We supply builders of crop-spraying drones, who fit their own motors, pump, batteries and controls.
They want a ready folding frame with its tank for a four-rotor machine that travels in a small van.

1. Volume: 400 a year.
2. Payload 10 L of spray, take-off mass 25 kg. The frame with its empty tank weighs at most 5.0 kg.
3. Each rotor pulls up to 120 N. The motor mounts clamp the last 50 mm of a round tube, 40 mm outside and 37 mm inside, with the rotor's axis in the middle of that length.
4. Propellers measure up to 760 mm, with at least 100 mm between neighbours. Three 5 mm wires and an 8 mm hose run to each motor.
5. For transport it fits 700 x 700 x 650 mm. Gloved hands fold and lock it without tools, and folded arms stay put.
6. It lands full at 1 m/s without lasting bend, and stands with 120 mm free beneath it.
7. Two battery packs, each 190 x 75 x 70 mm and 2 kg with an XT90-S socket, are swapped at every refill. In series they give 44.4 V: 60 A in hover, 170 A for 3 s. Outputs are four XT60 and two XT30.
8. The filling opening is at least 75 mm. The drain takes our G1 hose tail with its flat washer. The pump draws 3 L/min, and no spray may escape through the vent.
9. The flight controller has holes on a 45 mm square and measures up to 80 x 80 x 25 mm. Two receiver aerials hang below the body.
10. Fertiliser and pesticide drift must stay off the electronics. The machine is rinsed daily.
11. Works cost: 900 euros a kit, with at most 40,000 euros of tooling.
12. The maker is a general engineering firm: casting, sheet metal, machining, printing, welding, tube work, plastics and rubber moulding, routing and electronics assembly, with outside finishers and stockists of standard parts and composites.

# The design

## What 25 kg asks of an arm and a leg

Hover takes 25 x 9.81 / 4 = 61 N a rotor, so 120 N is about twice hover. Propellers of 760 mm with 100 mm between them need rotors 860 mm apart. I put the rotor axes 625 mm from the centre, which gives 884 mm, and end the tubes at 650 mm.

A full landing at 1 m/s brings 12.5 J. If the legs give about 9.5 mm, the peak is 2 x 12.5 / 0.0095 = 2.6 kN, or 660 N a leg. That flex is an estimate, so a drop test must confirm it.

## Where to fold, and what else was open

| Choice | Taken | Rejected, and why |
|---|---|---|
| Fold point | 325 mm out: folded pieces 325 mm long, joints 460 mm apart | 200 mm out: pieces 450 mm long but joints 283 mm apart, so the first arm to fold hits its neighbour, which still stands out |
| Fold lock | threaded sleeve that pulls two faces together | hinge pin and opposite latch 32 mm apart: 0.1 mm of play becomes 0.9 mm at the rotor |
| Arm tube | bought carbon, 0.6 kg for four arms | aluminium of the same section, about 1.0 kg |
| Legs | two bent loops, each with a rail | four straight legs in sockets: 660 N x 184 mm = 121 N m, or 334 MPa in 18 x 2 tube |
| Packs | on top of the tank, open at the rear | on the body: the canopy would come off at every refill |
| Tank | rotationally moulded | blow moulded: I expect its tooling to take most of the 40,000 euros |

The outer arms swing 130 degrees sideways. Folded, the frame measures 631 mm over the feet, 617 mm from filler cap to arm and 550 mm high.

## A fold meant for gloved hands

Each joint has two aluminium halves with spigots inside the tubes, glued and held by M3 screws. The pin stands 16 mm beside the arm's axis and guides the swing. The sleeve's 48 x 3 thread pulls the faces together; its flange bears on the outer half's collar.

At the joint the load is 120 N x 300 mm = 36 N m, a pull of about 800 N across the 45 mm faces. To keep them from tipping apart, the sleeve, which pulls in the middle, needs at least 36 N m / 22.5 mm = 1.6 kN; whether a gloved hand can tighten it so far has to be worked out. The spigot's thinnest ring, 36.8 x 32.5 mm, sees 38 N m, or 20 MPa.

A coiled spring pin, tight in its holes, should hold a folded arm by about 1.5 N m of friction. A 22 mm bore passes wires and hose. The joint's centres part by 29 mm when folded, so wires and hose need at least that much slack.

## Arm roots between two decks

Each inner tube lies in a split clamp with two seats 64 mm apart. The clamp stands 50 mm high between two plates, so the arm's 59 N m becomes a push and pull of 1.2 kN in them. Between the upper plate's openings 35 x 3 mm is left, which makes 11 MPa in plain stress, against about 70 for phenolic laminate. But this plate is pushed from all four corners, so bending round the openings and buckling must be worked out and tested; if it falls short, it needs ribs or more thickness. The laminate also insulates under the power board and is routed without tooling. The lower plate is a closed floor against drift. The battery leads pass it through split grommets; silicone sealant fills the gaps round them and the last 3 mm of their slots, which would let spray in. Without a way through the floor the hoses couldn't reach the arms, so each pierces a blind grommet 50 mm before its tube, and no hose joint can drip inside. Two more, beside the aerial posts, take the aerials' leads and the pump's.

## Legs that lean on the tank

The loops' upper ends lie level in clamps and can turn there, so the tank, screwed to both rails, stops the legs from spreading. Bending peaks at the rail: 660 N x 115 mm = 76 N m, or about 210 MPa in 18 x 2 tube. Aluminium left soft beside a weld would yield. Each welded frame is therefore solution treated, quenched, trued and aged to T6, where it yields at about 240 MPa. The tie force is 660 x 184 / 155 = 780 N at each tank hanger. Over the 128 mm from hanger to leg that is 100 N m, shared between the rail's middle and its ends; an even share gives about 170 MPa. The ends' 50 N m also twists the legs, by up to 69 MPa of shear; with the 210 MPa of bending that reaches their yield.

## Tank, packs and spray

The tank's wings sit on four hangers. Each M5 screw clamps an aluminium cone inside a sealed column, so the polyethylene isn't crushed. Two packs side by side take 150 x 190 mm; the bay is 180 x 226 mm, with raised lands above drain channels. Once the customer's strap is loosened, they slide out over an 18 mm back wall.

A moulded thread wouldn't hold its size in this process. The neck and the outlet are therefore turned from the same polyethylene and spin-welded on. The neck opens to 85 mm. A strainer stays in the outlet when its cover comes off, and a duckbill valve in the cap lets air in.

## Pieces, materials and processes

| Piece | Material | Process and what it asks |
|---|---|---|
| Plates | phenolic laminate | routed flat; rounded openings |
| Canopy | ABS | vacuum formed; 3 degrees of draft |
| Hinge halves | 6061-T6 | turned, milled, hard anodised |
| Sleeves | 6061-T6 | turned, fluted, anodised |
| Arm, leg and tank clamps, strap anchors | 6061-T6 | milled, anodised |
| Canopy brackets, aerial posts, tank cones | 6061-T6 | sawn and drilled, or turned |
| Leg loops, rails | 6061-T6 tube | bent or sawn, welded, powder coated; bends of R40 or more |
| Tank | HDPE | rotationally moulded; room for powder round each column |
| Neck, outlet | HDPE | turned, the neck also milled; a bead to melt |
| Filler cap | PP | injection moulded, thread cut afterwards |
| Outlet cover | acetal | turned |
| Feet, vent plug | EPDM, silicone | moulded; feet split along the bore, the plug's tether open underneath |
| Cap gasket | foam | cut from sheet |
| Power board | FR4 | etched; sockets and fuse holders soldered on |

Bought parts are the carbon tubes, pins, O-rings, screws, nuts, spacers, inserts, plugs, sockets, fuses, grommets, cable ties, valve, strainer and washers.

## One supply rail

Each pack has its own XT90 plug and two 8 AWG leads; the board puts the packs in series. Cable ties above the grommets take the pull off the solder. Hover is two thirds of a plug's 90 A. At 170 A, 0.3 milliohm makes 26 J in 3 s, which warms about 5 g of contact by 14 K.

Four XT60 sockets on the board feed the motors, with about 43 A each at the peak. The board's copper isn't in the model yet: its section has to be worked out for the heat of hover and peak. Two XT30 sockets feed pump and avionics behind fuses of 5 A and 3 A, rated for 58 V because full packs give 50.4 V. We solder them all on before delivery: a bare board would leave the buyer to add six sockets, and perhaps thin leads without a fuse.

## Building and opening it

1. Pin the hinge halves, glue in the tubes, and fit the sleeves and tube screws.
2. Solder sockets and fuse holders to the board. Fit leg mounts, posts, clamps, spacers and board to the lower plate; lay in the leads, fit all grommets and seal the leads' two; lay in the arms; close with the upper plate.
3. Weld, treat and coat the leg frames; add plugs and feet.
4. Weld the fittings to the tank; add anchors and hangers.
5. Clamp on one leg frame, the tank, then the other leg frame. Fit the canopy last.

The canopy lifts off after four screws. Taking the tank out means opening its clamps and one leg frame's mounts, which I accept for a rare job.

## Check against the brief

| Need | Verdict |
|---|---|
| 400 a year | not shown: only the filler cap needs an injection mould, but the hours for 48 machined aluminium pieces a kit, 19,200 a year, have to be worked out |
| 10 L | to be tested by filling; estimate 10 L with 1.9 L of air above |
| 5.0 kg | missed: estimate 5.7 kg, of which tank shell 1.15 and leg loops 0.85, before latches and seals. I know no cheap way to lose 0.7 kg and whatever those add: would you accept it, with under 5.3 instead of 6.0 kg left for motors, pump and controls? |
| 120 N a rotor | spigots met: tripled at a notch, 20 MPa becomes 60 at the peak and 30 in hover, against 97 in fatigue for 6061-T6; tubes met: 33 MPa becomes 100, against 300 or more for carbon laminate; to be tested: the root clamps, the upper plate for buckling, and the sleeve joint for stiffness and loosening |
| Motor tube; propeller gap 100 mm | met: 40 x 37 mm; 124 mm |
| Wires and hose | met: hose and two wires in line take 18 mm of the 22 mm bore, with the third wire beside them, and a grommet in the floor for each arm's hose |
| 700 x 700 x 650 mm folded | met: 631 x 617 x 550 mm |
| Locks by hand, stays folded | missed: the sleeves have no latches, and whether gloved hands can tighten them to 1.6 kN without tools has to be worked out; friction to be tested, once the hold that an arm with its motor needs in a van is worked out |
| 1 m/s landing | to be tested: 210 of 240 MPa in the legs is a thin margin, which the rails' twist may use up, so its share has to be worked out first and the leg tube thickened if it does; the rails see 170 MPa or more, and the tank works as a tie |
| 120 mm free beneath | met: 144 mm with the drain's cover on |
| Packs and outputs | packs fit; outputs met: four XT60 and two fused XT30 on the board; the 170 A peak exceeds the plugs' rating, to be tested; the board's copper is still open |
| Opening 75 mm, G1 drain | met: 85 mm; G1 |
| 3 L/min, no spray from vent | outlet met, 0.16 m/s in its 20 mm bore, where about 1 m/s is usual for suction; strainer and valve to be tested |
| Controller, aerials | controller met: 45 mm pattern with about 29 mm of height for its 25; aerials to be tested: two posts, each with a grommet beside it for the lead |
| Drift | missed while the canopy is unsealed; floor closed by grommets and sealant, to be tested |
| Daily rinse | missed for the body: the canopy's rim and arm openings have no seal, so it must be wiped. Both need seals, as does each arm's bore round its wires and hose, which shift when the arm folds; the seals' shapes, and how the closed body then sheds its heat, have to be worked out |
| 900 and 40,000 euros | not costed; served by the rotational mould, formed canopy, routed plates and bought tubes, but both sums must be drawn up before release |

Nothing shows that a sleeve is loose, so each must be checked by hand before flight. A latch would add parts and mass at all four joints. Each must have one all the same, which gloved hands can open and which closes only over a sleeve screwed home: an arm that folds in flight brings down 25 kg. It can't feel how tight the sleeve is, so the check by hand stays. Where it can sit has to be worked out, as the open sleeve slides over 38 mm of the outer arm, and so has what keeps it shut in flight.

The model below still lacks my latches, the body's seals and the board's copper, and I won't release it without all three.

design.py (build123d, millimetres) builds the pieces and their assembly, and ends with product, the parts list, where each made piece names the folder of its shop programs. Its other words: bodies: what moves as one, the first standing still; joins: how the copies of a body hold; joints: a tree, each at 0 in the pose drawn; after: joints that move first; holds_by: the pair that keeps a setting, or hand, or load; stops: copies that meet at the end of a range; cables: drawn only; order: each copy with the way it comes from, and how far; show: about six seconds of the product at work; comes_out: pulls right out; carries: the load of its use; yearly: how many are made in a year; spec: the ratings, loads, sizes and flows of such a product; lead: screwed in along its way; tools: tool points with their payload. Part 1 of 2:

FILE: design.py
"""Four-arm folding spray drone frame with a 10 litre tank. The filler points to -Y."""

import functools
from math import cos, radians, sin, tan

from build123d import *


def polar(radius, angle, across=0):
    """The point at that radius on an arm's line, and so far to its left."""
    c, s = cos(radians(angle)), sin(radians(angle))
    return radius * c - across * s, radius * s + across * c


# Clearance holes and pitches of the screws
CLEAR = {2.5: 2.9, 3: 3.4, 5: 5.5}
PITCH = {2.5: 0.45, 3: 0.5, 4: 0.7, 5: 0.8}
SPLIT = 0.3  # each half of a clamp stops this short of the tube's axis, so that its screws squeeze
EDGE = 0.3  # broken edges
LEAD = 0.5  # lead-in chamfers
HELIX_DEPTH = 1.8  # of the section that sweeps a coarse thread

# Arms; radii are measured from the middle of the body
ARM_Z = 480
ARM_ANGLES = (45, 135, 225, 315)
TUBE_D, TUBE_BORE = 40, 37  # the motor seat is a standard 40 x 37 roll-wrapped tube
TIP_R, FOLD_R = 650, 325
ROOT_R = 85

# Fold; lengths run along the arm from the hinge pin
FOLD_ANGLE = 130
# The pin is a coiled spring pin. It presses on its holes with about 30 MPa, and so holds a folded arm by about 1.5 N m of friction
PIN_L, PIN_Y, PIN_HOLE = 20, 16, 4.03  # the hole closes to the 4 H12 of ISO 8748 with its coat
PIN_GRIP = 0.04  # a spring pin is drawn this much larger than its hole
LUG_Z, PIN_LEDGE, DRIFT_D = 11, 1.5, 2.5  # the pin stops on a ledge in the lower lug, and is drifted out through it
KNUCKLE_R, KNUCKLE_BLEND, KNUCKLE_ROOM = 4.5, 3, 7
TONGUE_W, FORK_GAP, FORK_LEAD = 10, 10.15, 0.8
RELIEF = (180 - FOLD_ANGLE) / 2  # the two relief faces meet flat, under the root of the thread, when the arm is folded
HEAD_L, COLLAR_L = 19, 15  # from the pin to the ends of the inner and the outer tube
THREAD_D, THREAD_PITCH, THREAD_L = 48, 3, 9  # a stub trapezoidal thread, three turns
THREAD_ROOT, NUT_ROOT, THREAD_TIP, THREAD_ANGLE = 45.5, 48.3, 1.2, 30
THREAD_PULL = 0.06  # the tight sleeve bears on one flank
PIN_SEAT = PIN_LEDGE - LUG_Z
NOSE_D, COLLAR_D = 45.4, 45.6
SPIGOT_D, SPIGOT_BORE = 36.8, 30  # 0.1 of glue all round
SPIGOT_RECESS, SCREW_LAND = 32.5, 4
WIRE_BORE, WEB_L, WEB_CONE = 22, 8, 5
INNER_SCREW_X, OUTER_SCREW_X = 54, 61
SPIGOT_END = 6  # beyond the screws
SLEEVE_D, SLEEVE_L = 53, 50
SLEEVE_RING_D, SLEEVE_RING_L = 50.6, 3
SLEEVE_BORE, SLEEVE_THREAD_L, RUN_OUT_D, RUN_OUT_L = 45.8, 10, 48.5, 5
SLEEVE_CHAMFER = (RUN_OUT_D - SLEEVE_BORE) / 2  # both ends of its thread are chamfered past the root, so that neither runs out in a feather edge
FLANGE_BORE, FLANGE_L = 40.5, 5
RECESS_D = 47
GROOVE_D, GROOVE_W, ORING_CORD = 42.4, 2, 1.5  # squeezes the O-ring by a fifth
FLUTES, FLUTE_D, FLUTE_DEPTH = 24, 7.938, 0.7
BUTTON_HEADS = {2.5: (4.7, 1.4, 1.5), 3: (5.7, 1.65, 2)}  # ISO 7380: across, high, key
SLEEVE_TRAVEL = OUTER_SCREW_X - BUTTON_HEADS[3][0] / 2 - COLLAR_L - FLANGE_L
MOUTH = Pos(-HEAD_L, 0, 0) * Rot(0, 90, 0)  # where the tight sleeve's mouth lies
THREAD_START = HEAD_L - THREAD_L
THREAD_LEAD = (THREAD_D - NOSE_D) / 2
INNER_HEAD = [(NOSE_D / 2, -KNUCKLE_R), (NOSE_D / 2, THREAD_START - THREAD_LEAD), (THREAD_D / 2, THREAD_START), (THREAD_D / 2, HEAD_L - LEAD), (THREAD_D / 2 - LEAD, HEAD_L)]
OUTER_HEAD = [(COLLAR_D / 2, -KNUCKLE_R), (COLLAR_D / 2, COLLAR_L - LEAD), (COLLAR_D / 2 - LEAD, COLLAR_L)]
FLANGE_AT = HEAD_L + COLLAR_L  # from the sleeve's mouth
GROOVE_AT = FLANGE_AT + FLANGE_L / 2

# Root clamps: two seats tied by side webs, so that an arm's moment pulls and pushes on the plates and doesn't bend them
CLAMP_R, SEAT_PITCH = 132, 64
CLAMP_W, CLAMP_H, SEAT_T, CLAMP_WEB, WINDOW_R = 56, 50, 10, 2.5, 6.5
SEATS = (-SEAT_PITCH / 2, SEAT_PITCH / 2)
CLAMP_L = SEAT_PITCH + SEAT_T
CLAMP_SCREW_Y, CROWN_SCREW_Y = 24, 15.5
CROWN_W, ROOT_EAR = 41, 18
THREAD_DEPTH, CROWN_THREAD = 8, 7  # of the blind M3 holes
LIMIT_D, LIMIT_L = 4, 6  # two set screws enter the tube, and key cap and saddle to it
DOWEL_D, DOWEL_L, DOWEL_Y, DOWEL_HOLE = 3, 8, 18.5, 3.1  # two spring pins locate each saddle on the lower plate

# Plates
DECK_Z = ARM_Z - CLAMP_H / 2
TOP_Z = ARM_Z + CLAMP_H / 2
LOWER_T = 3
UPPER_T = 3
PLATE_HOLE = 3.2  # close clearance in the lower plate; the upper one has the usual, to take up the play of the clamps
BELLY_Z = DECK_Z - LOWER_T
LOBE_R, LOBE_W, UPPER_WAIST = CLAMP_R + CLAMP_L / 2, 42, 108
HATCH_Y, HATCH_SIZE = 98, (76, 56)  # reaches the power sockets
VENT_AT, VENT_SIZE = ((-66, 0), (66, 0)), (36, 96)  # cable openings beside the controller
CONTROLLER_PITCH, OPENING_R, LOBE_CORNER = 45, 14, 5
SPACER_AF, STANDOFF_THREAD = 5.5, 10
STANDOFFS = [(sx * x, sy * y) for x, y in ((101, 30), (55, 126)) for sx in (1, -1) for sy in (1, -1)]
POSTS, POST_D, POST_L = ((100, 62), (-100, 62)), 6, 32
GROMMETS, GROMMET_HOLE, GROMMET_BORE, GROMMET_D = ((-46, 164), (46, 164)), 16, 13, 20
GROMMET_LIP, GROMMET_SLIT, LEAD_SLOT = 1.5, 0.3, 7
# Each hose pierces a blind grommet before its arm, and each aerial's lead one beside its post; the pump's lead shares one of these two
BLIND_HOLE, BLIND_BORE, BLIND_D, BLIND_SKIN = 12, 9.5, 16, 1
BLIND_GROMMETS = [polar(ROOT_R - 50, angle) for angle in ARM_ANGLES] + [(104, 46), (-104, 46)]

# Canopy
CANOPY_Y = -4
CANOPY_WALL = 1.35  # what a 2 mm sheet thins to
CANOPY_DRAFT, SHOULDER_R = 3, 12
CANOPY_SIDE, CANOPY_BLANK_H, RIM_GAP = 138, 110, 0.4
CANOPY_PLAN = [(0, 183, 400), (72, 180, 30), (147, 109, 15), (147, 88, 20), (CANOPY_SIDE, 72, 25)]  # x, y and corner radius of one quarter
CANOPY_ROWS = [  # y, height of the middle, of the valley, x and height of the ridge, height of its foot, of the side, of the edge
    (-200, 515, 515, 52, 515, 515, 515, 515),
    (-170, 520, 519, 54, 522, 520, 520, 520),
    (-135, 529, 526, 58, 532, 517, 521, 521),
    (-100, 537, 533, 62, 541, 517, 519, 522),
    (-55, 543, 539, 67, 547, 519, 513, 512),
    (-10, 545, 541, 73, 549, 520, 510, 508),
    (40, 542, 539, 78, 546, 521, 513, 512),
    (90, 533, 531, 84, 536, 522, 519, 520),
    (130, 522, 521, 87, 524, 518, 517, 517),
    (165, 509, 509, 89, 510, 508, 507, 507),
    (200, 494, 494, 89, 494, 494, 494, 494),
]
RIDGE_FLANK, EDGE_X, SKY_X, SKY_Z = 27, 150, 175, 600
NOTCH_W, NOTCH_FROM, NOTCH_TO = 45, 150, 200
SKIRT_SCREW_Y, SKIRT_SCREW_H = 53, 5
BRACKET_SIZE, BRACKET_PITCH = (8, 24, 10), 16
SKIRT_SCREWS = [(side, CANOPY_Y + y) for side in (1, -1) for y in (SKIRT_SCREW_Y, -SKIRT_SCREW_Y)]
SKIRT_LEAN = tan(radians(CANOPY_DRAFT))
BRACKET_X = CANOPY_SIDE - CANOPY_WALL - BRACKET_SIZE[2] * SKIRT_LEAN - BRACKET_SIZE[0] / 2

# Legs
LEG_Y = -7
LEG_D = 18
LEG_WALL, RAIL_WALL = 2, 1.5
SPLAY, RAKE = 24, 19.5
MOUNT_X, MOUNT_Z = 114, 431
MOUNT_Y, STUB_BEND = 92, 40
RAIL_Z = 276
SKID_CORNER, SKID_BEND, STUB_END = 296, 50, 77
STOPPER_HEAD, STOPPER_L, STOPPER_RIB = 3, 11.5, 0.3  # a ribbed plug keeps spray out of each stub
RAIL_VENT_D, RAIL_VENT_X = 3, 150  # lets the air out while the rail is welded
COPE_LAND = 4  # the rail ends this short of the leg's axis
FOOT_D, FOOT_L, FOOT_Y = 35, 42, 204
FOOT_BAND, FOOT_GROOVE_D, FOOT_GROOVE_W, FOOT_END_D = 14, 29, 7, 33
FOOT_SCREW_Z, FOOT_SEAT, FOOT_BORE = 13, 4.6, 17.5  # the bore is tight on the tube
FOOT_HEAD, FOOT_SCREW_L, BARREL_D, BARREL_L = 6.9, 6, 4, 8  # each screw seats on the barrel of a sleeve nut, which limits the rubber's squeeze
SKID_Z = FOOT_D / 2
SKID_X = MOUNT_X + (MOUNT_Z - SKID_Z) * tan(radians(SPLAY))
RAIL_X = MOUNT_X + (MOUNT_Z - RAIL_Z) * tan(radians(SPLAY))
LOOP_H = (MOUNT_Z - SKID_Z) / cos(radians(SPLAY))
RAIL_H = (RAIL_Z - SKID_Z) / cos(radians(SPLAY))
STUB_CORNER = SKID_CORNER - LOOP_H * tan(radians(RAKE))
RAIL_HALF = SKID_CORNER - RAIL_H * tan(radians(RAKE))

# Leg mounts and tank clamps
JAW_T, JAW_H, JAW_SCREW_Z = 12, 31, 12.2
JAW_BORE = LEG_D + 0.15  # takes the tube's powder coat
MOUNT_L, MOUNT_SCREW_Y, MOUNT_EAR = 30, 11.5, 7
MOUNT_TOP, MOUNT_FOOT_T = BELLY_Z - MOUNT_Z, 5
MOUNT_BOLTS = [(x, y) for x in (-7.5, 7.5) for y in (-5.5, 5.5)]
HANGER_L, HANGER_SCREW_Y, HANGER_EAR, HANGER_Y = 15, 4, 6.5, 68
HANGER_ARCH, HANGER_BLEND, HANGER_SEAT, HANGER_NOTCH_R, SCALLOP_R = 12.5, 5, 5, 2, 3.3
SHELF_T, SHELF_END, SHELF_BLEND = 9.5, 7, 4
JAW_THREAD, BOLT_THREAD = 7, 6.5  # depths of the blind threads
JAW_CHAMFER, HANGER_CREST = 2, (7, 6)
MOUNT_SECTION = [(-SPLIT, -JAW_H / 2), (-SPLIT, MOUNT_TOP - MOUNT_FOOT_T), (JAW_T, MOUNT_TOP - MOUNT_FOOT_T), (JAW_T, MOUNT_TOP),
                 (-JAW_T, MOUNT_TOP), (-JAW_T, -JAW_H / 2)]
MOUNT_CAP_SECTION = [(SPLIT, -JAW_H / 2), (JAW_T - JAW_CHAMFER, -JAW_H / 2), (JAW_T, JAW_CHAMFER - JAW_H / 2),
                     (JAW_T, JAW_H / 2 - JAW_CHAMFER), (JAW_T - JAW_CHAMFER, JAW_H / 2), (SPLIT, JAW_H / 2)]

# Tank; outlines are of its outside, in the frame's coordinates
TANK_WALL, TANK_WEB = 3, 1.2  # the melt leaves a web in each inside corner
TANK_TOP, TANK_FLOOR, TANK_BELT = 346, 178, 232
TANK_SECTION = [(67, TANK_FLOOR), (115, TANK_BELT), (170, 272), (170, 285), (141, TANK_TOP)]  # x, z
TANK_SIDE = [(48, 130), (167, TANK_BELT), (156, 327), (50, 390), (-156, 390), (-176, TANK_BELT), (-126, 130)]  # y, z
TANK_PLAN = [(88, -196), (119, -144), (190, -92), (190, 82), (119, 133), (88, 185)]  # x, y; a hollow runs down each corner
TANK_CORNER, TANK_RIDGE, TANK_EDGE, TANK_LIP, TANK_BLEND = 10, 8, 6, 4, 3
PAD_W, PAD_Y, PAD_Z, PAD_EDGE = 138, (-186, 174), (215, 243), 5
NECK_Y, NECK_Z, NECK_TILT = -248, 344, 15
SPOUT_W, SPOUT_NOSE, SPOUT_CORNER = 120, -307, 56
SPOUT_UNDER = [(-320, 328), (-150, 216), (-128, 326)]  # y, z
SPOUT_FRONT, SPOUT_BACK = -70, 76  # from the neck's axis along the spout's top
# Filler neck and outlet are turned fittings, spin-welded to the tank: their threads hold their sizes, and the mould opens in two halves
# Each is drawn as it is set on, standing on its bead. The bead melts down into the traps on both sides of it until the flange's rim lands
MELT, BEAD_W, TRAP_W, TRAP_DEPTH = 1.2, 4, 3, 1.5  # the flash fills half of the traps
PILOT_L = TANK_WALL - MELT
NECK_SEAT_D, NECK_SKIM = 122, 0.5  # the neck's seat is moulded this much high, and faced
NECK_FLANGE_D, NECK_FLANGE_Z = 114, 4.5  # the flange lies between the weld and the cap's rim, which clears it whatever melts
NECK_HOLE, NECK_THROAT, LEDGE_Z = 90, 85, 9
DRIVE_SLOTS, DRIVE_SLOT_W, DRIVE_SLOT_R, DRIVE_SLOT_DEPTH = 6, 7, 44.5, 4  # the welder's driver turns the neck by the lugs between them
NECK_D, NECK_ROOT, NECK_H, NECK_BORE = 111.6, 107, 24, 97  # 112 x 5, with room for the polyethylene to swell
NECK_PITCH, NECK_TIP, NECK_ANGLE, NECK_CUT = 5, 2, 30, 2.6  # a trapezoidal thread, and the depth of the section that sweeps it
NECK_RELIEF = 5  # between flange and thread
PILOT_PLAY, UNDERCUT = 0.2, 0.1  # of a fitting's pilot in its hole, and of its relief below the thread's root
NECK_CHAMFER = (NECK_D - NECK_ROOT) / 2 + UNDERCUT  # blunts both ends of the thread
# The battery lies on four lands; the channels between and round them drain through the gate, on both sides of its boss
BAY_Z, CHANNEL_DEPTH, BAY_W, BAY_Y, BAY_DRAFT, BACK_WALL_Z = 317, 5, 180, (-120, 106), 12, 335
LANDS, LAND_W, LAND_Y, LAND_BLEND = (-68, -24, 24, 68), 20, (-106, 92), 2
GATE_W, GATE_BOSS, GATE_INSERT_Y = 44, (20, 22), 135
BAY_FLOOR = BAY_Z - CHANNEL_DEPTH
POCKET_X, POCKET_W, POCKET_FLOOR, POCKET_ROOF, POCKET_DRAFT, POCKET_EDGE = 130, 46, 297, 270, 3, 5
COLUMN_X = 144
COLUMN_BORE, COLUMN_DRAFT, COLUMN_FOOT, COLUMN_LIP = 8.4, 2, 3, 1  # a tapered pin forms each bore, and is pulled before the tank shrinks
TANK_SPACER_PLAY, TANK_SPACER_BORE = 0.2, 5.3  # the screw clamps this cone and not the polyethylene, which bears on it all the way up
TANK_WASHER = (5.3, 15, 1.2)  # ISO 7093: bore, across, thick
KEEL_R, KEEL_L = 10, 74  # a stiffening groove up each side of the floor
OUTLET_Y, SUMP_Z, SUMP_D = -122, 167, 60
SUMP_TOP_Y, SUMP_TOP_Z, SUMP_TOP_D = -107, 192, 90
OUTLET_D, OUTLET_ROOT, OUTLET_Z, OUTLET_BORE = 33.05, 30.1, 149, 20  # a G1 B pipe thread, for the cover or the buyer's hose tail
OUTLET_PITCH, OUTLET_ANGLE, OUTLET_TIP, OUTLET_TURNS, OUTLET_THREAD_Z = 2.309, 55, 0.4, 3, 152.5
OUTLET_FLANGE_D, OUTLET_FLANGE_T, OUTLET_FLANGE_EDGE = 56, 5, 2  # the flange ends the sump's cone
OUTLET_RELIEF, OUTLET_HOLE = 2.15, 25
OUTLET_CHAMFER = (OUTLET_D - OUTLET_ROOT) / 2 + UNDERCUT  # blunts both ends of the thread
# The strainer is a G3/4 filter washer. It stays in the outlet when the cover comes off, and the washer of the cover or hose tail backs its rim
FILTER_D, FILTER_T, FILTER_SEAT, FILTER_BORE, FILTER_TIP, FILTER_H, MESH_T = 24, 3, 23.5, 17, 10, 20, 0.4
OUTLET_L = SUMP_Z - OUTLET_Z
OUTLET_GROOVE_Z = OUTLET_THREAD_Z - OUTLET_Z - 1.5 * OUTLET_PITCH  # the first turn of its groove
ANCHOR_X, ANCHOR_PITCH, ANCHOR_POST, ANCHOR_H, ANCHOR_BAR = 122, 53, 10, 7, (5, 3.5)
ANCHOR_SLOT = 4.6  # under each screw's head; the two slots take up 1.6 either way in the pitch of the tank's inserts
INSERT_D, INSERT_L, INSERT_HOLE = 4, 6, 7
INSERTS = [(x, LEG_Y + y, TANK_TOP) for x in (ANCHOR_X, -ANCHOR_X) for y in (ANCHOR_PITCH / 2, -ANCHOR_PITCH / 2)] + [(0, GATE_INSERT_Y, BAY_Z)]
COLUMNS = [(side * COLUMN_X, LEG_Y + end * HANGER_Y) for side in (1, -1) for end in (side, -side)]
SHELF_Z, SHELF_BOLT = POCKET_ROOF - RAIL_Z, COLUMN_X - RAIL_X
HANGER_SECTION = [(-SPLIT, SHELF_Z - SHELF_T), (-SPLIT, JAW_H / 2), (-HANGER_CREST[0], JAW_H / 2), (-JAW_T, HANGER_CREST[1]), (-JAW_T, SHELF_Z),
                  (SHELF_BOLT - SHELF_END, SHELF_Z), (SHELF_BOLT - SHELF_END, SHELF_Z - SHELF_T)]

# Filler cap, vent and outlet cover
CAP_D, CAP_H, CAP_WALL, CAP_DRAFT = 116.5, 23, 2.5, 0.5
CAP_CREST, CAP_ROOT, CAP_PULL = 107.6, 112.6, 0.15  # the threads overlap 2 a side; the cap's is cut after moulding
CAP_SEAT, CAP_THREAD_L, CAP_RELIEF_W = 107, 14.6, 4.15
CAP_CHAMFER = (CAP_ROOT - CAP_CREST) / 2 + UNDERCUT  # blunts both ends of the thread
CAP_RIBS, CAP_RIB_W, CAP_RIB_D, CAP_RIB_H = 20, 8, 119, 18
CAP_PANEL_D, CAP_PANEL_DROP = 96, 1.5
GASKET_T, GASKET_SEATED, GASKET_D, GASKET_BORE = 4, 2.6, 108.2, 99  # sponge, tight in its seat, and squeezed by 35 % with a hand's torque
VENT_R, VENT_ANGLE, VENT_HOLE, TETHER_L, TETHER_HOLE = 31, 235, 10, 22, 4
PLUG_D, PLUG_T, TETHER_W = 23, 2, 7
BOW_X, BOW_H, BOW_W, BOW_T = 15, 8, 10, 1.5  # the tether rises in a bow, open underneath so that it leaves the mould
BOW_DRAFT = 4  # the bow's edges lean, and the mould's halves shut on that slope beneath it
PLUG_GRIP, STUD_GRIP, PLUG_BARB, PLUG_HOLLOW, BREATHER_D = 0.3, 0.2, 0.5, 6, 2.5
DUCKBILL = (6.3, 0.8, 4.7, 7.6)  # flange, its thickness, body, length
COVER_D, COVER_H, COVER_WALL, COVER_EDGE = 40, 16, 2.5, 1.5
COVER_BORE, COVER_ROOT, COVER_PULL = 30.5, 33.6, 0.1  # G1
COVER_RELIEF_D, COVER_RELIEF_Z, COVER_RELIEF_W = 34, 4.5, 3.15  # run-out of the thread
COVER_CHAMFER = (COVER_RELIEF_D - COVER_BORE) / 2  # blunts both ends of the thread
WASHER_D, WASHER_BORE, WASHER_T, WASHER_SEATED, WASHER_SEAT = 30, 19, 3, 2.5, 29.5  # a flat G1 washer; the seat grips its rim
CAP_CEILING = CAP_H - CAP_WALL
CAP_PANEL = CAP_H - CAP_PANEL_DROP
CAP_LIFT = NECK_H + GASKET_SEATED - CAP_CEILING  # of the tight cap's rim above the spout
CAP_GROOVE_Z = 1.5 * NECK_PITCH + CAP_PULL - CAP_LIFT  # the tight cap bears on one flank
VENT_HOLES = [(*polar(VENT_R, VENT_ANGLE), VENT_HOLE), (*polar(VENT_R - TETHER_L, VENT_ANGLE), TETHER_HOLE)]
COVER_Z = OUTLET_Z - WASHER_SEATED - COVER_WALL
COVER_THREAD_Z = OUTLET_THREAD_Z - COVER_Z - COVER_PULL

# Power board and leads
BOARD_SIZE, BOARD_Y, BOARD_HOLES, SPACER_H = (84, 64, 2), 112, (74, 54), 10
BOARD_Z, BOARD_CORNER = DECK_Z + SPACER_H, 4
BOARD_HOLE, LEAD_HOLE = 3.2, 5
# Sockets and fuses stand on the board under the hatch; their places are measured from its middle
XT60, XT30 = (16, 8, 16, 7.2, 3.5), (10.2, 5.2, 10, 5, 2)  # across, thick, high, pitch, bore
FUSE_HOLDER, FUSE_BODY, FUSE_PITCH = (16, 7, 9), (11, 4, 19), 10
MOTOR_SOCKETS = [(x, 2) for x in (-27, -9, 9, 27)]
SUPPLY_SOCKETS, FUSES = [(-12, -11), (12, -11)], [(-12, -22), (12, -22)]
SOLDER_PIN, SOLDER_PIN_L, SOLDER_HOLE = 2, 3.5, 2.4
SOLDER_PINS = [(x + side * pitch / 2, y) for places, pitch in ((MOTOR_SOCKETS, XT60[3]), (SUPPLY_SOCKETS, XT30[3]), (FUSES, FUSE_PITCH))
               for x, y in places for side in (1, -1)]
RAIL_VOLTS, PEAK_AMPS = 44.4, 170
LEAD_PADS, LEAD_PAD_Y = (-24, -8, 8, 24), 19  # plus and minus of one pack, then of the other; the middle two are linked
WIRE_D = 6  # 8 AWG, in silicone
TIE_W, TIE_T, TIE_HEAD = 4.8, 1.3, (8, 6)  # a tie on each pair bears on its grommet and takes the pull off the solder
XT90_SIZE, XT90_PITCH = (21, 10, 34), 11  # an XT90 plug with its sheath
PLUGS = [((-72, 232, 410), (-0.3, 0.75, -0.55)), ((52, 230, 404), (0.05, 0.75, -0.65))]  # where each hangs, and the way it points

# Screw patterns of the plates
SADDLE_BOLTS = [polar(CLAMP_R + x, a, y) for a in ARM_ANGLES for x in SEATS for y in (CLAMP_SCREW_Y, -CLAMP_SCREW_Y)]
SADDLE_DOWELS = list(zip(SEATS, (-DOWEL_Y, DOWEL_Y)))
DOWELS = [polar(CLAMP_R + x, a, y) for a in ARM_ANGLES for x, y in SADDLE_DOWELS]
CROWN_BOLTS = [polar(CLAMP_R + x, a, y) for a in ARM_ANGLES for x in SEATS for y in (CROWN_SCREW_Y, -CROWN_SCREW_Y)]
BRACKET_BOLTS = [(side * BRACKET_X, y + dy) for side, y in SKIRT_SCREWS for dy in (BRACKET_PITCH / 2, -BRACKET_PITCH / 2)]
SPACERS = [(sx * BOARD_HOLES[0] / 2, BOARD_Y + sy * BOARD_HOLES[1] / 2) for sx in (1, -1) for sy in (1, -1)]
LEG_BOLTS = [(side * (MOUNT_X + x), LEG_Y + side * (end * MOUNT_Y + y)) for side in (1, -1) for end in (1, -1) for x, y in MOUNT_BOLTS]
LOWER_HOLES = SADDLE_BOLTS + STANDOFFS + BRACKET_BOLTS + SPACERS
SUNK_HOLES = LEG_BOLTS + list(POSTS)  # these lie under the root clamps
UPPER_HOLES = CROWN_BOLTS + STANDOFFS + [(sx * CONTROLLER_PITCH / 2, sy * CONTROLLER_PITCH / 2) for sx in (1, -1) for sy in (1, -1)]
SINK_D, SUNK_HEAD = 6.8, 6.72  # takes the head of an ISO 10642 M3 screw
SUNK_Z = DECK_Z - (SINK_D - SUNK_HEAD) / 2

UP = (Align.CENTER, Align.CENTER, Align.MIN)
DOWN = (Align.CENTER, Align.CENTER, Align.MAX)
NECK = Plane((0, NECK_Y, NECK_Z), x_dir=(1, 0, 0), z_dir=(0, -sin(radians(NECK_TILT)), cos(radians(NECK_TILT))))


def facing(point, way):
    """A place whose Z points that way."""
    return Location(Plane(point, z_dir=way))


def both_sides(half):
    """An outline that is symmetric about its second axis."""
    return half + [(-u, v) for u, v in half[::-1]]


def outline(plane, points, inset=0, radius=0):
    """A polygon on a plane, drawn in by inset and with round corners."""
    with BuildSketch(plane) as sketch:
        Polygon(*points, align=None)
        if inset:
            offset(amount=-inset, kind=Kind.INTERSECTION)
        if radius:
            fillet(sketch.vertices(), radius)
    return sketch.sketch


def turned(points, axis=Axis.Z):
    """The solid that a profile of (radius, length) points sweeps about X, Y or Z."""
    plane = Plane.YX if axis == Axis.X else Plane.XY if axis == Axis.Y else Plane.XZ
    with BuildPart() as part:
        revolve(outline(plane, points), axis)
    return part.part


def holes(places, way, diameter, depth, point=False):
    """Holes that start at the places and run that way; a blind one ends in the drill's point."""
    r = diameter / 2
    tool = turned([(0, 0), (r, 0), (r, depth), (0, depth + 0.6 * r * point)])
    return [facing(place, way) * tool for place in places]


def tapped(places, way, size, depth):
    """Blind tapped holes; the tap drill goes four pitches deeper than the thread."""
    r, core, end = size / 2, (size - PITCH[size]) / 2, depth + 4 * PITCH[size]
    tool = turned([(0, 0), (r, 0), (r, depth), (core, depth), (core, end), (0, end + 0.6 * core)])
    return [facing(place, way) * tool for place in places]


def helix(diameter, way, tip, angle, pitch, depth=HELIX_DEPTH):
    """One turn of a right-hand trapezoid about Z, with its tip on that diameter; it widens outward if way is 1, or inward."""
    r, base = diameter / 2, tip + 2 * depth * tan(radians(angle / 2))
    with BuildPart() as part:
        with BuildSketch(Plane.XZ):
            Polygon(*[(r, -tip / 2), (r + way * depth, -base / 2), (r + way * depth, base / 2), (r, tip / 2)][::way], align=None)
        sweep(path=Edge.make_helix(pitch, pitch, r), is_frenet=True)
    return part.part


# ---------------------------------------------------------------- canopy and plates


def canopy_plan(inset=0):
    right = [(x, -y, r) for x, y, r in CANOPY_PLAN] + CANOPY_PLAN[::-1]
    corners = right + [(-x, y, r) for x, y, r in right[-2:0:-1]]
    with BuildSketch() as plan:
        with BuildLine():
            FilletPolyline(*[(x, y + CANOPY_Y) for x, y, _ in corners], radius=[r for *_, r in corners], close=True)
        make_face()
        if inset:
            offset(amount=-inset)
    return plan.sketch


def canopy_sky(inset):
    """All that lies above the canopy's top: a crown, two valleys, two ridges and two scooped sides."""
    with BuildPart() as sky:
        for y, middle, valley, x, ridge, foot, side, edge in CANOPY_ROWS:
            toe = x + RIDGE_FLANK
            half = [(0.26 * x, (middle + valley) / 2), (0.52 * x, valley), (0.78 * x, (valley + ridge) / 2), (x, ridge),
                    ((x + toe) / 2, (ridge + foot) / 2), (toe, foot), ((toe + EDGE_X) / 2, side), (EDGE_X, edge), (SKY_X, edge)]
            points = [(-u, v) for u, v in half[::-1]] + [(0, middle)] + half
            steps = list(range(len(points)))
            crest = Edge.make_spline(points, parameters=steps)
            ways = [crest.tangent_at(Vector(p)) for p in points]
            points = [(u + inset * way.Y, v - inset * way.X) for (u, v), way in zip(points, ways)]
            with BuildSketch(Plane.XZ.offset(-y)):
                with BuildLine():
                    add(Edge.make_spline(points, parameters=steps))
                    Polyline(points[-1], (SKY_X, SKY_Z), (-SKY_X, SKY_Z), points[0])
                make_face()
        loft()
    return sky.part


@functools.cache
def canopy_body(inset=0, below=0):
    """The canopy as a solid, drawn in by inset, with its skirt carried on below the rim."""
    with BuildPart() as body:
        with BuildSketch(Plane.XY.offset(DECK_Z - below)):
            add(canopy_plan(inset - below * tan(radians(CANOPY_DRAFT))))
        extrude(amount=CANOPY_BLANK_H + below, taper=CANOPY_DRAFT)
        add(canopy_sky(inset), mode=Mode.SUBTRACT)
        fillet(body.faces().sort_by(Axis.Z)[-1].edges(), SHOULDER_R - inset)
    return body.part


def make_canopy():
    with BuildPart() as canopy:
        add(canopy_body())
        add(canopy_body(CANOPY_WALL, 1), mode=Mode.SUBTRACT)
        split(bisect_by=Plane.XY.offset(DECK_Z + RIM_GAP))
        for angle in ARM_ANGLES:
            way = (*polar(1, angle), 0)
            with BuildSketch(Plane((*polar(NOTCH_FROM, angle), ARM_Z - CLAMP_H / 2), x_dir=(0, 0, 1), z_dir=way)):
                SlotCenterToCenter(CLAMP_H, NOTCH_W)
            extrude(amount=NOTCH_TO - NOTCH_FROM, mode=Mode.SUBTRACT)
        with BuildSketch(Plane.YZ):
            with Locations(*[(y, DECK_Z + SKIRT_SCREW_H) for _, y in SKIRT_SCREWS[:2]]):
                Circle(CLEAR[2.5] / 2)
        extrude(amount=CANOPY_SIDE + 2, both=True, mode=Mode.SUBTRACT)
    return canopy.part


def make_lower_plate():
    """A closed floor, which keeps the spray out of the body."""
    with BuildPart() as plate:
        with BuildSketch():
            add(canopy_plan())
            with Locations(*GROMMETS):
                Circle(GROMMET_HOLE / 2, mode=Mode.SUBTRACT)
                Rectangle(LEAD_SLOT, 2 * GROMMET_D, align=(Align.CENTER, Align.MIN), mode=Mode.SUBTRACT)
            with Locations(*LOWER_HOLES):
                Circle(PLATE_HOLE / 2, mode=Mode.SUBTRACT)
            with Locations(*DOWELS):
                Circle(DOWEL_HOLE / 2, mode=Mode.SUBTRACT)
            with Locations(*BLIND_GROMMETS):
                Circle(BLIND_HOLE / 2, mode=Mode.SUBTRACT)
        extrude(amount=LOWER_T)
        with Locations(*[(x, y, LOWER_T) for x, y in SUNK_HOLES]):
            CounterSinkHole(PLATE_HOLE / 2, SINK_D / 2, counter_sink_angle=90)
    return plate.part


def make_upper_plate():
    near, far = polar(LOBE_R, 45, -LOBE_W / 2), polar(LOBE_R, 45, LOBE_W / 2)
    quarter = [(UPPER_WAIST, near[1] - near[0] + UPPER_WAIST), near, far]
    with BuildPart() as plate:
        with BuildSketch():
            add(outline(Plane.XY, both_sides([(x, -y) for x, y in quarter[::-1]] + quarter), radius=LOBE_CORNER))
            with Locations((0, HATCH_Y), (0, -HATCH_Y)):
                RectangleRounded(*HATCH_SIZE, OPENING_R, mode=Mode.SUBTRACT)
            with Locations(*VENT_AT):
                RectangleRounded(*VENT_SIZE, OPENING_R, mode=Mode.SUBTRACT)
            with Locations(*UPPER_HOLES):
                Circle(CLEAR[3] / 2, mode=Mode.SUBTRACT)
        extrude(amount=UPPER_T)
    return plate.part


def make_aerial_post():
    with BuildPart() as post:
        Cylinder(POST_D / 2, POST_L, align=UP)
        chamfer(post.edges().filter_by(GeomType.CIRCLE), EDGE)
        add(tapped([(0, 0, POST_L)], (0, 0, -1), 3, THREAD_DEPTH), mode=Mode.SUBTRACT)
    return post.part


def make_canopy_bracket():
    width, _, height = BRACKET_SIZE
    with BuildPart() as bracket:
        Box(*BRACKET_SIZE, align=UP)
        add(holes([(0, y, 0) for y in (BRACKET_PITCH / 2, -BRACKET_PITCH / 2)], (0, 0, 1), 3, height), mode=Mode.SUBTRACT)
        add(holes([(width / 2, 0, SKIRT_SCREW_H)], (-1, 0, 0), 2.5, width), mode=Mode.SUBTRACT)
    return bracket.part


# ---------------------------------------------------------------- arms; X runs outward along the tube


def clamp_section(plane, points, bore, *rounded):
    """The section of a clamp half about its tube, with a lead-in on each lip; rounded lists (corner, radius)."""
    with BuildSketch() as section:
        Polygon(*points, align=None)
        for corner, radius in rounded:
            fillet(section.vertices().sort_by_distance(corner)[0], radius)
        Circle(bore / 2, mode=Mode.SUBTRACT)
        chamfer(section.vertices().sort_by_distance((0, 0))[:2], LEAD)
    return plane * section.sketch


def saddle_section():
    return clamp_section(Plane.YZ, both_sides([(CLAMP_W / 2, -CLAMP_H / 2), (CLAMP_W / 2, -SPLIT)]), TUBE_D)


def root_cap_section():
    return clamp_section(Plane.YZ, both_sides([(CLAMP_W / 2, SPLIT), (CLAMP_W / 2, CLAMP_H / 2)]), TUBE_D)


def clamp_window():
    with BuildSketch() as window:
        RectangleRounded(SEAT_PITCH - SEAT_T, CLAMP_W - 2 * CLAMP_WEB, WINDOW_R)
    return window.sketch


def seat_screws(y, z):
    return [(x, side * y, z) for x in SEATS for side in (1, -1)]


def make_root_saddle():
    with BuildPart() as saddle:
        extrude(saddle_section(), amount=CLAMP_L / 2, both=True)
        extrude(clamp_window(), amount=CLAMP_H, both=True, mode=Mode.SUBTRACT)
        for z, inward in ((-SPLIT, -1), (-CLAMP_H / 2, 1)):
            add(tapped(seat_screws(CLAMP_SCREW_Y, z), (0, 0, inward), 3, THREAD_DEPTH), mode=Mode.SUBTRACT)
        add(holes([(SEATS[0], 0, 0)], (0, 0, -1), LIMIT_D, CLAMP_H), mode=Mode.SUBTRACT)
        add(holes([(x, y, -CLAMP_H / 2) for x, y in SADDLE_DOWELS], (0, 0, 1), DOWEL_D, DOWEL_L - LOWER_T), mode=Mode.SUBTRACT)
    return saddle.part


def make_root_cap():
    with BuildPart() as cap:
        extrude(root_cap_section(), amount=CLAMP_L / 2, both=True)
        extrude(clamp_window(), amount=CLAMP_H, both=True, mode=Mode.SUBTRACT)
        with Locations(*[(0, side * (CROWN_W + CLAMP_W) / 2, ROOT_EAR) for side in (1, -1)]):
            Box(CLAMP_L, CLAMP_W, CLAMP_H, align=UP, mode=Mode.SUBTRACT)
        add(holes(seat_screws(CLAMP_SCREW_Y, 0), (0, 0, 1), CLEAR[3], CLAMP_H), mode=Mode.SUBTRACT)
        add(tapped(seat_screws(CROWN_SCREW_Y, CLAMP_H / 2), (0, 0, -1), 3, CROWN_THREAD), mode=Mode.SUBTRACT)
        add(holes([(SEATS[0], 0, 0)], (0, 0, 1), LIMIT_D, CLAMP_H), mode=Mode.SUBTRACT)
    return cap.part


def carbon_tube(start, end, screw):
    with BuildPart() as tube:
        add(turned([(TUBE_BORE / 2, start), (TUBE_D / 2, start), (TUBE_D / 2, end), (TUBE_BORE / 2, end)], Axis.X))
        add(holes([(screw, 0, -TUBE_D)], (0, 0, 1), CLEAR[3], 2 * TUBE_D), mode=Mode.SUBTRACT)
    return tube.part


def make_inner_tube():
    with BuildPart() as tube:
        add(carbon_tube(ROOT_R - FOLD_R, -HEAD_L, -INNER_SCREW_X))
        add(holes([(CLAMP_R + SEATS[0] - FOLD_R, 0, -TUBE_D)], (0, 0, 1), LIMIT_D + 0.1, 2 * TUBE_D), mode=Mode.SUBTRACT)
    return tube.part


def make_outer_tube():
    return carbon_tube(COLLAR_L, TIP_R - FOLD_R, OUTER_SCREW_X)


def knuckle_outline(way):
    """A hinge half seen along its pin: the joint face, the knuckle and the relief face. way is -1 for the inner half."""
    reach = 80
    with BuildSketch() as sketch:
        Polygon((0, -reach), (way * reach, -reach), (way * reach, PIN_Y + reach * tan(radians(RELIEF))), (0, PIN_Y), align=None)
        with Locations((0, PIN_Y)):
            Circle(KNUCKLE_R)
        fillet(sketch.vertices().sort_by_distance((0, PIN_Y))[:2], KNUCKLE_BLEND)
    return sketch.sketch


def thread_groove(root, way, first, turns):
    """The turns of the sleeve thread's groove along Z; first is its middle on +X."""
    turn = helix(root, way, THREAD_TIP, THREAD_ANGLE, THREAD_PITCH)
    return [Pos(0, 0, first + k * THREAD_PITCH) * turn for k in range(turns)]


def knuckle_room(z):
    """What is cleared round the pin, above z and below -z."""
    return [tool for way in (1, -1) for tool in holes([(0, PIN_Y, way * z)], (0, 0, way), 2 * KNUCKLE_ROOM, THREAD_D / 2)]


def pin_hole(top, bottom):
    """The hole for the hinge pin, with its lead-in."""
    r = PIN_HOLE / 2
    return Pos(0, PIN_Y, 0) * turned([(0, bottom), (r, bottom), (r, top - EDGE), (r + EDGE, top), (0, top)])


def hinge_profile(way, head, screw):
    """(radius, x) round a turned hinge half: the head's outside, the spigot and the bores."""
    end, nose = screw + SPIGOT_END, -KNUCKLE_R
    points = [(WIRE_BORE / 2, nose), *head, (SPIGOT_D / 2, head[-1][1]), (SPIGOT_D / 2, end - 1), (SPIGOT_D / 2 - LEAD, end),
              (SPIGOT_BORE / 2 + LEAD, end), (SPIGOT_BORE / 2, end - LEAD), (SPIGOT_BORE / 2, screw - SCREW_LAND),
              (SPIGOT_RECESS / 2, screw - SCREW_LAND), (SPIGOT_RECESS / 2, WEB_L + WEB_CONE), (SPIGOT_BORE / 2, WEB_L + WEB_CONE), (WIRE_BORE / 2, WEB_L)]
    return [(r, way * x) for r, x in points]


def make_inner_hinge():
    with BuildPart() as half:
        add(turned(hinge_profile(-1, INNER_HEAD, INNER_SCREW_X), Axis.X))
        for turn in thread_groove(THREAD_ROOT, 1, -THREAD_PITCH, 5):
            add(MOUTH * turn, mode=Mode.SUBTRACT)
        extrude(knuckle_outline(-1), amount=THREAD_D, both=True, mode=Mode.INTERSECT)
        add(knuckle_room(LUG_Z), mode=Mode.SUBTRACT)
        with Locations((0, PIN_Y, 0)):
            Box(2 * KNUCKLE_ROOM, PIN_Y, FORK_GAP, mode=Mode.SUBTRACT)
            Cylinder(DRIFT_D / 2, THREAD_D, mode=Mode.SUBTRACT)
        mouth = FORK_GAP / 2 + FORK_LEAD
        extrude(outline(Plane.XZ, [(KNUCKLE_R, -mouth), (KNUCKLE_R, mouth), (KNUCKLE_R - mouth, 0)]), amount=THREAD_D, dir=(0, 1, 0), mode=Mode.SUBTRACT)
        add(pin_hole(LUG_Z, PIN_SEAT), mode=Mode.SUBTRACT)
        with Locations((-INNER_SCREW_X, 0, 0)):
            Cylinder(3 / 2, TUBE_D, mode=Mode.SUBTRACT)
    return half.part


def make_outer_hinge():
    with BuildPart() as half:
        add(turned(hinge_profile(1, OUTER_HEAD, OUTER_SCREW_X), Axis.X))
        extrude(knuckle_outline(1), amount=THREAD_D, both=True, mode=Mode.INTERSECT)
        add(knuckle_room(TONGUE_W / 2), mode=Mode.SUBTRACT)
        add(pin_hole(TONGUE_W / 2, -TONGUE_W), mode=Mode.SUBTRACT)
        with Locations((OUTER_SCREW_X, 0, 0)):
            Cylinder(3 / 2, TUBE_D, mode=Mode.SUBTRACT)
    return half.part


def make_sleeve():
    """Z runs outward from the threaded mouth."""
    r, ring, bore, back = SLEEVE_D / 2, SLEEVE_RING_D / 2, SLEEVE_BORE / 2, FLANGE_AT + FLANGE_L
    outside = [(ring - EDGE, 0), (ring, EDGE), (ring, SLEEVE_RING_L), (r, SLEEVE_RING_L + r - ring), (r, SLEEVE_L - 1), (r - 1, SLEEVE_L)]
    inside = [(RECESS_D / 2 + LEAD, SLEEVE_L), (RECESS_D / 2, SLEEVE_L - LEAD), (RECESS_D / 2, back), (FLANGE_BORE / 2, back),
              (FLANGE_BORE / 2, GROOVE_AT + GROOVE_W / 2), (GROOVE_D / 2, GROOVE_AT + GROOVE_W / 2), (GROOVE_D / 2, GROOVE_AT - GROOVE_W / 2),
              (FLANGE_BORE / 2, GROOVE_AT - GROOVE_W / 2), (FLANGE_BORE / 2, FLANGE_AT + LEAD), (FLANGE_BORE / 2 + LEAD, FLANGE_AT),
              (bore, FLANGE_AT), (bore, SLEEVE_THREAD_L + RUN_OUT_L), (RUN_OUT_D / 2, SLEEVE_THREAD_L + RUN_OUT_L),
              (RUN_OUT_D / 2, SLEEVE_THREAD_L + SLEEVE_CHAMFER), (bore, SLEEVE_THREAD_L), (bore, SLEEVE_CHAMFER), (RUN_OUT_D / 2, 0)]
    with BuildPart() as sleeve:
        add(turned(outside + inside))
        for turn in thread_groove(NUT_ROOT, -1, THREAD_PULL - THREAD_PITCH / 2, 5):
            add(turn, mode=Mode.SUBTRACT)
        with PolarLocations(r - FLUTE_DEPTH + FLUTE_D / 2, FLUTES):
            Cylinder(FLUTE_D / 2, SLEEVE_L, align=UP, mode=Mode.SUBTRACT)
    return sleeve.part


# ---------------------------------------------------------------- legs


def make_leg_loop():
    """It lies in XY, with the skid along X."""
    half = [(SKID_CORNER, 0), (STUB_CORNER, LOOP_H), (STUB_END, LOOP_H)]
    with BuildPart() as loop:
        with BuildLine() as path:
            FilletPolyline(*half[::-1], *[(-x, y) for x, y in half], radius=[STUB_BEND, SKID_BEND, SKID_BEND, STUB_BEND])
        with BuildSketch(Plane.YZ.offset(STUB_END)):
            with Locations((LOOP_H, 0)):
                Circle(LEG_D / 2)
                Circle(LEG_D / 2 - LEG_WALL, mode=Mode.SUBTRACT)
        sweep(path=path.line)
    return loop.part


def make_side_rail():
    with BuildPart() as rail:
        with BuildSketch(Plane.YZ):
            Circle(LEG_D / 2)
            Circle(LEG_D / 2 - RAIL_WALL, mode=Mode.SUBTRACT)
        extrude(amount=RAIL_HALF + LEG_D, both=True)
        for end in (1, -1):
            with Locations(Pos(end * RAIL_HALF, 0, 0) * Rot(0, 0, end * RAKE)):
                Cylinder(LEG_D / 2, 3 * LEG_D, rotation=(90, 0, 0), mode=Mode.SUBTRACT)
                with Locations((end * (LEG_D - COPE_LAND), 0, 0)):
                    Box(2 * LEG_D, 3 * LEG_D, 2 * LEG_D, mode=Mode.SUBTRACT)
        add(holes([(RAIL_VENT_X, 0, 0)], (0, 0, -1), RAIL_VENT_D, LEG_D), mode=Mode.SUBTRACT)
    return rail.part


def jaw_screws(y):
    return [(sy * y, sz * JAW_SCREW_Z) for sy in (1, -1) for sz in (1, -1)]


def jaw_section(points, *rounded):
    """A clamp half about a leg tube that runs along Y."""
    return clamp_section(Plane.XZ, points, JAW_BORE, *rounded)


def make_leg_mount():
    with BuildPart() as mount:
        extrude(jaw_section(MOUNT_SECTION), amount=MOUNT_L / 2, both=True)
        add(tapped([(-SPLIT, y, z) for y, z in jaw_screws(MOUNT_SCREW_Y)], (-1, 0, 0), 3, JAW_THREAD), mode=Mode.SUBTRACT)
        add(tapped([(x, y, MOUNT_TOP) for x, y in MOUNT_BOLTS if x < 0], (0, 0, -1), 3, BOLT_THREAD), mode=Mode.SUBTRACT)
        add(holes([(x, y, MOUNT_TOP) for x, y in MOUNT_BOLTS if x > 0], (0, 0, -1), 3, MOUNT_FOOT_T), mode=Mode.SUBTRACT)
    return mount.part


def make_mount_cap():
    with BuildPart() as cap:
        extrude(jaw_section(MOUNT_CAP_SECTION), amount=MOUNT_L / 2, both=True)
        with BuildSketch(Plane.YZ.offset(MOUNT_EAR)):
            for y, z in jaw_screws(MOUNT_SCREW_Y):
                with Locations((y + SCALLOP_R * y / abs(y), z + SCALLOP_R * z / abs(z))):
                    RectangleRounded(4 * SCALLOP_R, 4 * SCALLOP_R, SCALLOP_R)
        extrude(amount=JAW_T, mode=Mode.SUBTRACT)
        add(holes([(0, y, z) for y, z in jaw_screws(MOUNT_SCREW_Y)], (1, 0, 0), CLEAR[3], JAW_T), mode=Mode.SUBTRACT)
    return cap.part


def hanger_section():
    return jaw_section(HANGER_SECTION, ((-JAW_T, SHELF_Z), SHELF_BLEND))


def make_tank_hanger():
    with BuildPart() as hanger:
        extrude(hanger_section(), amount=HANGER_L / 2, both=True)
        screws = [(-SPLIT, y, z) for y, z in jaw_screws(HANGER_SCREW_Y)]
        add(holes([p for p in screws if p[2] > 0], (-1, 0, 0), 2.5, JAW_T), mode=Mode.SUBTRACT)
        add(tapped([p for p in screws if p[2] < 0], (-1, 0, 0), 2.5, BOLT_THREAD), mode=Mode.SUBTRACT)
        add(holes([(SHELF_BOLT, 0, SHELF_Z)], (0, 0, -1), 5, SHELF_T), mode=Mode.SUBTRACT)
    return hanger.part


def hanger_cap_section():
    with BuildSketch(Plane.XZ) as section:
        Circle(HANGER_ARCH)
        Rectangle(2 * HANGER_EAR, JAW_H)
        fillet([v for v in section.vertices() if v.X > 0 and 1 < abs(v.Y) < HANGER_ARCH], HANGER_BLEND)
        Circle(JAW_BORE / 2, mode=Mode.SUBTRACT)
        split(bisect_by=Plane.YZ.offset(SPLIT))
        chamfer(section.vertices().sort_by_distance((SPLIT, 0))[:2], LEAD)
    return section.sketch


def hanger_cap_outline():
    """Seen along its screws: a round ear for each."""
    with BuildSketch(Plane.YZ) as ears:
        RectangleRounded(HANGER_L, JAW_H, SCALLOP_R)
        with Locations((0, JAW_H / 2), (0, -JAW_H / 2)):
            Circle(HANGER_NOTCH_R, mode=Mode.SUBTRACT)
    return ears.sketch


def make_hanger_cap():
    with BuildPart() as cap:
        extrude(hanger_cap_section(), amount=HANGER_L, both=True)
        extrude(hanger_cap_outline(), amount=2 * HANGER_ARCH, mode=Mode.INTERSECT)
        add(holes([(HANGER_EAR, y, z) for y, z in jaw_screws(HANGER_SCREW_Y)], (1, 0, 0), HANGER_SEAT, JAW_T), mode=Mode.SUBTRACT)
        add(holes([(0, y, z) for y, z in jaw_screws(HANGER_SCREW_Y)], (1, 0, 0), CLEAR[2.5], JAW_T), mode=Mode.SUBTRACT)
    return cap.part

def make_foot_half():
    """Two of them close round the skid, which runs along Y; each takes one screw head and one nut."""
    band, groove, end = FOOT_BAND / 2, FOOT_BAND / 2 + FOOT_GROOVE_W, FOOT_L / 2
    half = [(FOOT_BORE / 2, end), (FOOT_END_D / 2 - 3, end), (FOOT_END_D / 2, end - 3), (FOOT_END_D / 2, groove), (FOOT_GROOVE_D / 2, groove - 1),
            (FOOT_GROOVE_D / 2, band + 1), (FOOT_D / 2, band)]
    with BuildPart() as foot:
        add(turned(half + [(r, -y) for r, y in half[::-1]], Axis.Y))
        with BuildSketch(Plane.XZ):  # webs across the grooves
            Rectangle(FOOT_END_D - 1, 3)
            Rectangle(4.6, FOOT_END_D - 1)
            Circle(LEG_D / 2 + 1, mode=Mode.SUBTRACT)
        extrude(amount=groove + 1, both=True)
        split(bisect_by=Plane.YZ.offset(SPLIT))
        add(holes([(0, 0, z) for z in (FOOT_SCREW_Z, -FOOT_SCREW_Z)], (1, 0, 0), BARREL_D, FOOT_D), mode=Mode.SUBTRACT)
        add(holes([(FOOT_SEAT, 0, z) for z in (FOOT_SCREW_Z, -FOOT_SCREW_Z)], (1, 0, 0), FOOT_HEAD + 0.3, FOOT_D), mode=Mode.SUBTRACT)
    return foot.part


# ---------------------------------------------------------------- tank


def lump(radius, *outlines):
    """What two outlines, seen from two sides, have in common, with round edges."""
    with BuildPart() as part:
        extrude(outlines[0], amount=600, both=True)
        extrude(outlines[1], amount=600, both=True, mode=Mode.INTERSECT)
        fillet(part.edges(), radius)
    return part.part


def pocket(floor, x, y, grow=0, way=1, depth=70, radius=TANK_EDGE, draft=POCKET_DRAFT):
    """The tool of a drafted pocket that opens upward, or downward if way is -1."""
    flare, mouth = depth * tan(radians(draft)), floor + way * depth
    sides = [[(a, floor), (b, floor), (b + flare, mouth), (a - flare, mouth)][::way] for a, b in (sorted(x), sorted(y))]
    return lump(radius + grow, outline(Plane.XZ, sides[0], -grow), outline(Plane.YZ, sides[1], -grow))


def bay():
    """The tool of the battery bay, with the low back wall and the gate through it."""
    lean, top, far = tan(radians(BAY_DRAFT)), TANK_TOP + 20, PAD_Y[1] + GATE_W
    front, back = BAY_Y

    def trough(width):
        return outline(Plane.XZ, both_sides([(width / 2, BAY_FLOOR), (width / 2 + (top - BAY_FLOOR) * lean, top)]))

    with BuildPart() as tool:
        extrude(trough(BAY_W), amount=600, both=True)
        extrude(outline(Plane.YZ, [(front, BAY_FLOOR), (back, BAY_FLOOR), (back + (BACK_WALL_Z - BAY_FLOOR) * lean, BACK_WALL_Z), (far, BACK_WALL_Z),
                                   (far, top), (front - (top - BAY_FLOOR) * lean, top)]), amount=600, both=True, mode=Mode.INTERSECT)
        extrude(trough(GATE_W), amount=far, dir=(0, 1, 0))
        fillet([edge for edge in tool.edges() if edge.center().Z < top - 1 and edge.center().Y < far - 1], TANK_EDGE - 1)
    return tool.part


def bay_lands():
    """What stands on the bay's floor: the four lands and the boss in the gate."""
    plans = [(span(x, LAND_W), LAND_Y) for x in LANDS] + [(span(0, GATE_BOSS[0]), span(GATE_INSERT_Y, GATE_BOSS[1]))]
    return [pocket(BAY_Z, x, y, way=-1, depth=CHANNEL_DEPTH + 3 * TANK_WALL, radius=TANK_LIP, draft=BAY_DRAFT) for x, y in plans]


def spout():
    nose, back = (NECK.from_local_coords((0, y, NECK_SKIM)) for y in (SPOUT_FRONT, SPOUT_BACK))
    with BuildPart() as part:
        extrude(outline(Plane.YZ, [*SPOUT_UNDER, (back.Y, back.Z), (nose.Y, nose.Z)]), amount=SPOUT_W, both=True)
        extrude(outline(Plane.XY, both_sides([(SPOUT_W / 2, SPOUT_NOSE), (SPOUT_W / 2, 0)]), radius=SPOUT_CORNER), amount=600, mode=Mode.INTERSECT)
        fillet(part.edges() - part.edges().filter_by(Axis.Z), TANK_LIP)
    return part.part


def span(middle, width):
    return middle - width / 2, middle + width / 2


@functools.cache
def tank_body():
    """The hull with its wings, pads, spout and battery bay."""
    with BuildPart() as tank:

        def blend(shape, mode, radius):
            add(shape, mode=mode)
            fillet(tank.edges(Select.NEW), radius)

        extrude(outline(Plane.XZ, both_sides(TANK_SECTION), radius=TANK_RIDGE), amount=300, both=True)
        blend(lump(TANK_CORNER, outline(Plane.YZ, TANK_SIDE), outline(Plane.XY, both_sides(TANK_PLAN))), Mode.INTERSECT, TANK_EDGE)
        blend(spout(), Mode.ADD, TANK_EDGE)
        blend(lump(PAD_EDGE, outline(Plane.XZ, both_sides([(PAD_W / 2, z) for z in PAD_Z])), outline(Plane.XY, both_sides([(PAD_W, y) for y in PAD_Y]))), Mode.ADD, TANK_BLEND)
        blend(bay(), Mode.SUBTRACT, TANK_LIP)
        blend(bay_lands(), Mode.ADD, LAND_BLEND)
    return tank.part


def sump(inset=0):
    """The funnel under the front of the floor."""
    with BuildPart() as funnel:
        for y, z, diameter in ((OUTLET_Y, SUMP_Z, SUMP_D), (SUMP_TOP_Y, SUMP_TOP_Z, SUMP_TOP_D)):
            with BuildSketch(Plane((0, y - 0.3 * inset, z))):
                Circle(diameter / 2 - 1.15 * inset)
        loft()
        if inset:
            split(bisect_by=Plane.XY.offset(SUMP_Z + inset))
    return funnel.part


def tank_dents(grow=0):
    """The pockets of the four columns and the two keel grooves."""
    dents = []
    for x, y in COLUMNS:
        across = (POCKET_X * x / COLUMN_X, 2 * x)
        dents += [pocket(POCKET_FLOOR, across, span(y, POCKET_W), grow), pocket(POCKET_ROOF, across, span(y, POCKET_W), grow, way=-1)]
    (x0, z0), (x1, z1) = TANK_SECTION[:2]
    with BuildPart() as keel:
        with Locations((0, 0, KEEL_L)):
            Cylinder(KEEL_R + grow, 2 * KEEL_L, align=DOWN)
        fillet(keel.edges().sort_by(Axis.Z)[-1], KEEL_R + grow - 2)
    return dents + [facing((side * (x0 + 3), LEG_Y, z0 - 1), (side * (x1 - x0), 0, z1 - z0)) * Pos(0, 0, grow) * keel.part for side in (1, -1)]


def column_radius(z):
    """Of a column's bore, which widens downward."""
    return COLUMN_BORE / 2 + (POCKET_FLOOR - z) * tan(radians(COLUMN_DRAFT))


def column_bore():
    """The tool of one bore, with its round foot and lip; it reaches 1 into both pockets."""
    top, foot, rim = column_radius(POCKET_FLOOR), column_radius(POCKET_ROOF), column_radius(POCKET_ROOF) + COLUMN_FOOT
    with BuildPart() as tool:
        with BuildSketch(Plane.XZ) as profile:
            Polygon((0, POCKET_ROOF - 1), (rim, POCKET_ROOF - 1), (rim, POCKET_ROOF), (foot, POCKET_ROOF), (top, POCKET_FLOOR),
                    (top + 2 * COLUMN_LIP, POCKET_FLOOR), (top + 2 * COLUMN_LIP, POCKET_FLOOR + 1), (0, POCKET_FLOOR + 1), align=None)
            fillet(profile.vertices().sort_by_distance((foot, POCKET_ROOF))[0], COLUMN_FOOT)
            fillet(profile.vertices().sort_by_distance((top, POCKET_FLOOR))[0], COLUMN_LIP)
        revolve(axis=Axis.Z)
    return tool.part


@functools.cache
def tank_skin():
    """What the mould shapes: the hull, the sump, the sealed columns and the seats of the inserts."""
    with BuildPart() as skin:
        add(tank_body())
        for dent in tank_dents():
            add(dent, mode=Mode.SUBTRACT)
            fillet(skin.edges(Select.NEW), POCKET_EDGE)
        add(sump())
        fillet(skin.edges(Select.NEW), TANK_BLEND)
        fillet(skin.edges().group_by(Axis.Z)[0], TANK_BLEND)
        with Locations(*COLUMNS):
            add(column_bore(), mode=Mode.SUBTRACT)
        add(holes(INSERTS, (0, 0, -1), INSERT_D, INSERT_HOLE), mode=Mode.SUBTRACT)
    return skin.part


def tank_room():
    """The room inside the even wall."""
    with BuildPart() as room:
        add(tank_body())
        offset(amount=-TANK_WALL)
        for dent in tank_dents(TANK_WALL):
            add(dent, mode=Mode.SUBTRACT)
            fillet(room.edges(Select.NEW), POCKET_EDGE - TANK_WALL)
        add(sump(TANK_WALL))
        fillet(room.edges(Select.NEW), TANK_BLEND + TANK_WALL)
        low, high = POCKET_ROOF + TANK_WALL, POCKET_FLOOR - TANK_WALL
        foot, top = (column_radius(z) + TANK_WALL for z in (low, high))
        with Locations(*COLUMNS):
            add(turned([(0, low), (foot + TANK_WEB, low), (foot, low + TANK_WEB), (top, high - TANK_WEB), (top + TANK_WEB, high), (0, high)]), mode=Mode.SUBTRACT)
        boss = INSERT_D / 2 + TANK_WALL
        with Locations(*INSERTS):
            add(turned([(0, 0), (0, -INSERT_HOLE - TANK_WALL), (boss - 2, -INSERT_HOLE - TANK_WALL), (boss, -INSERT_HOLE - 1), (boss, 0)]), mode=Mode.SUBTRACT)
    return room.part
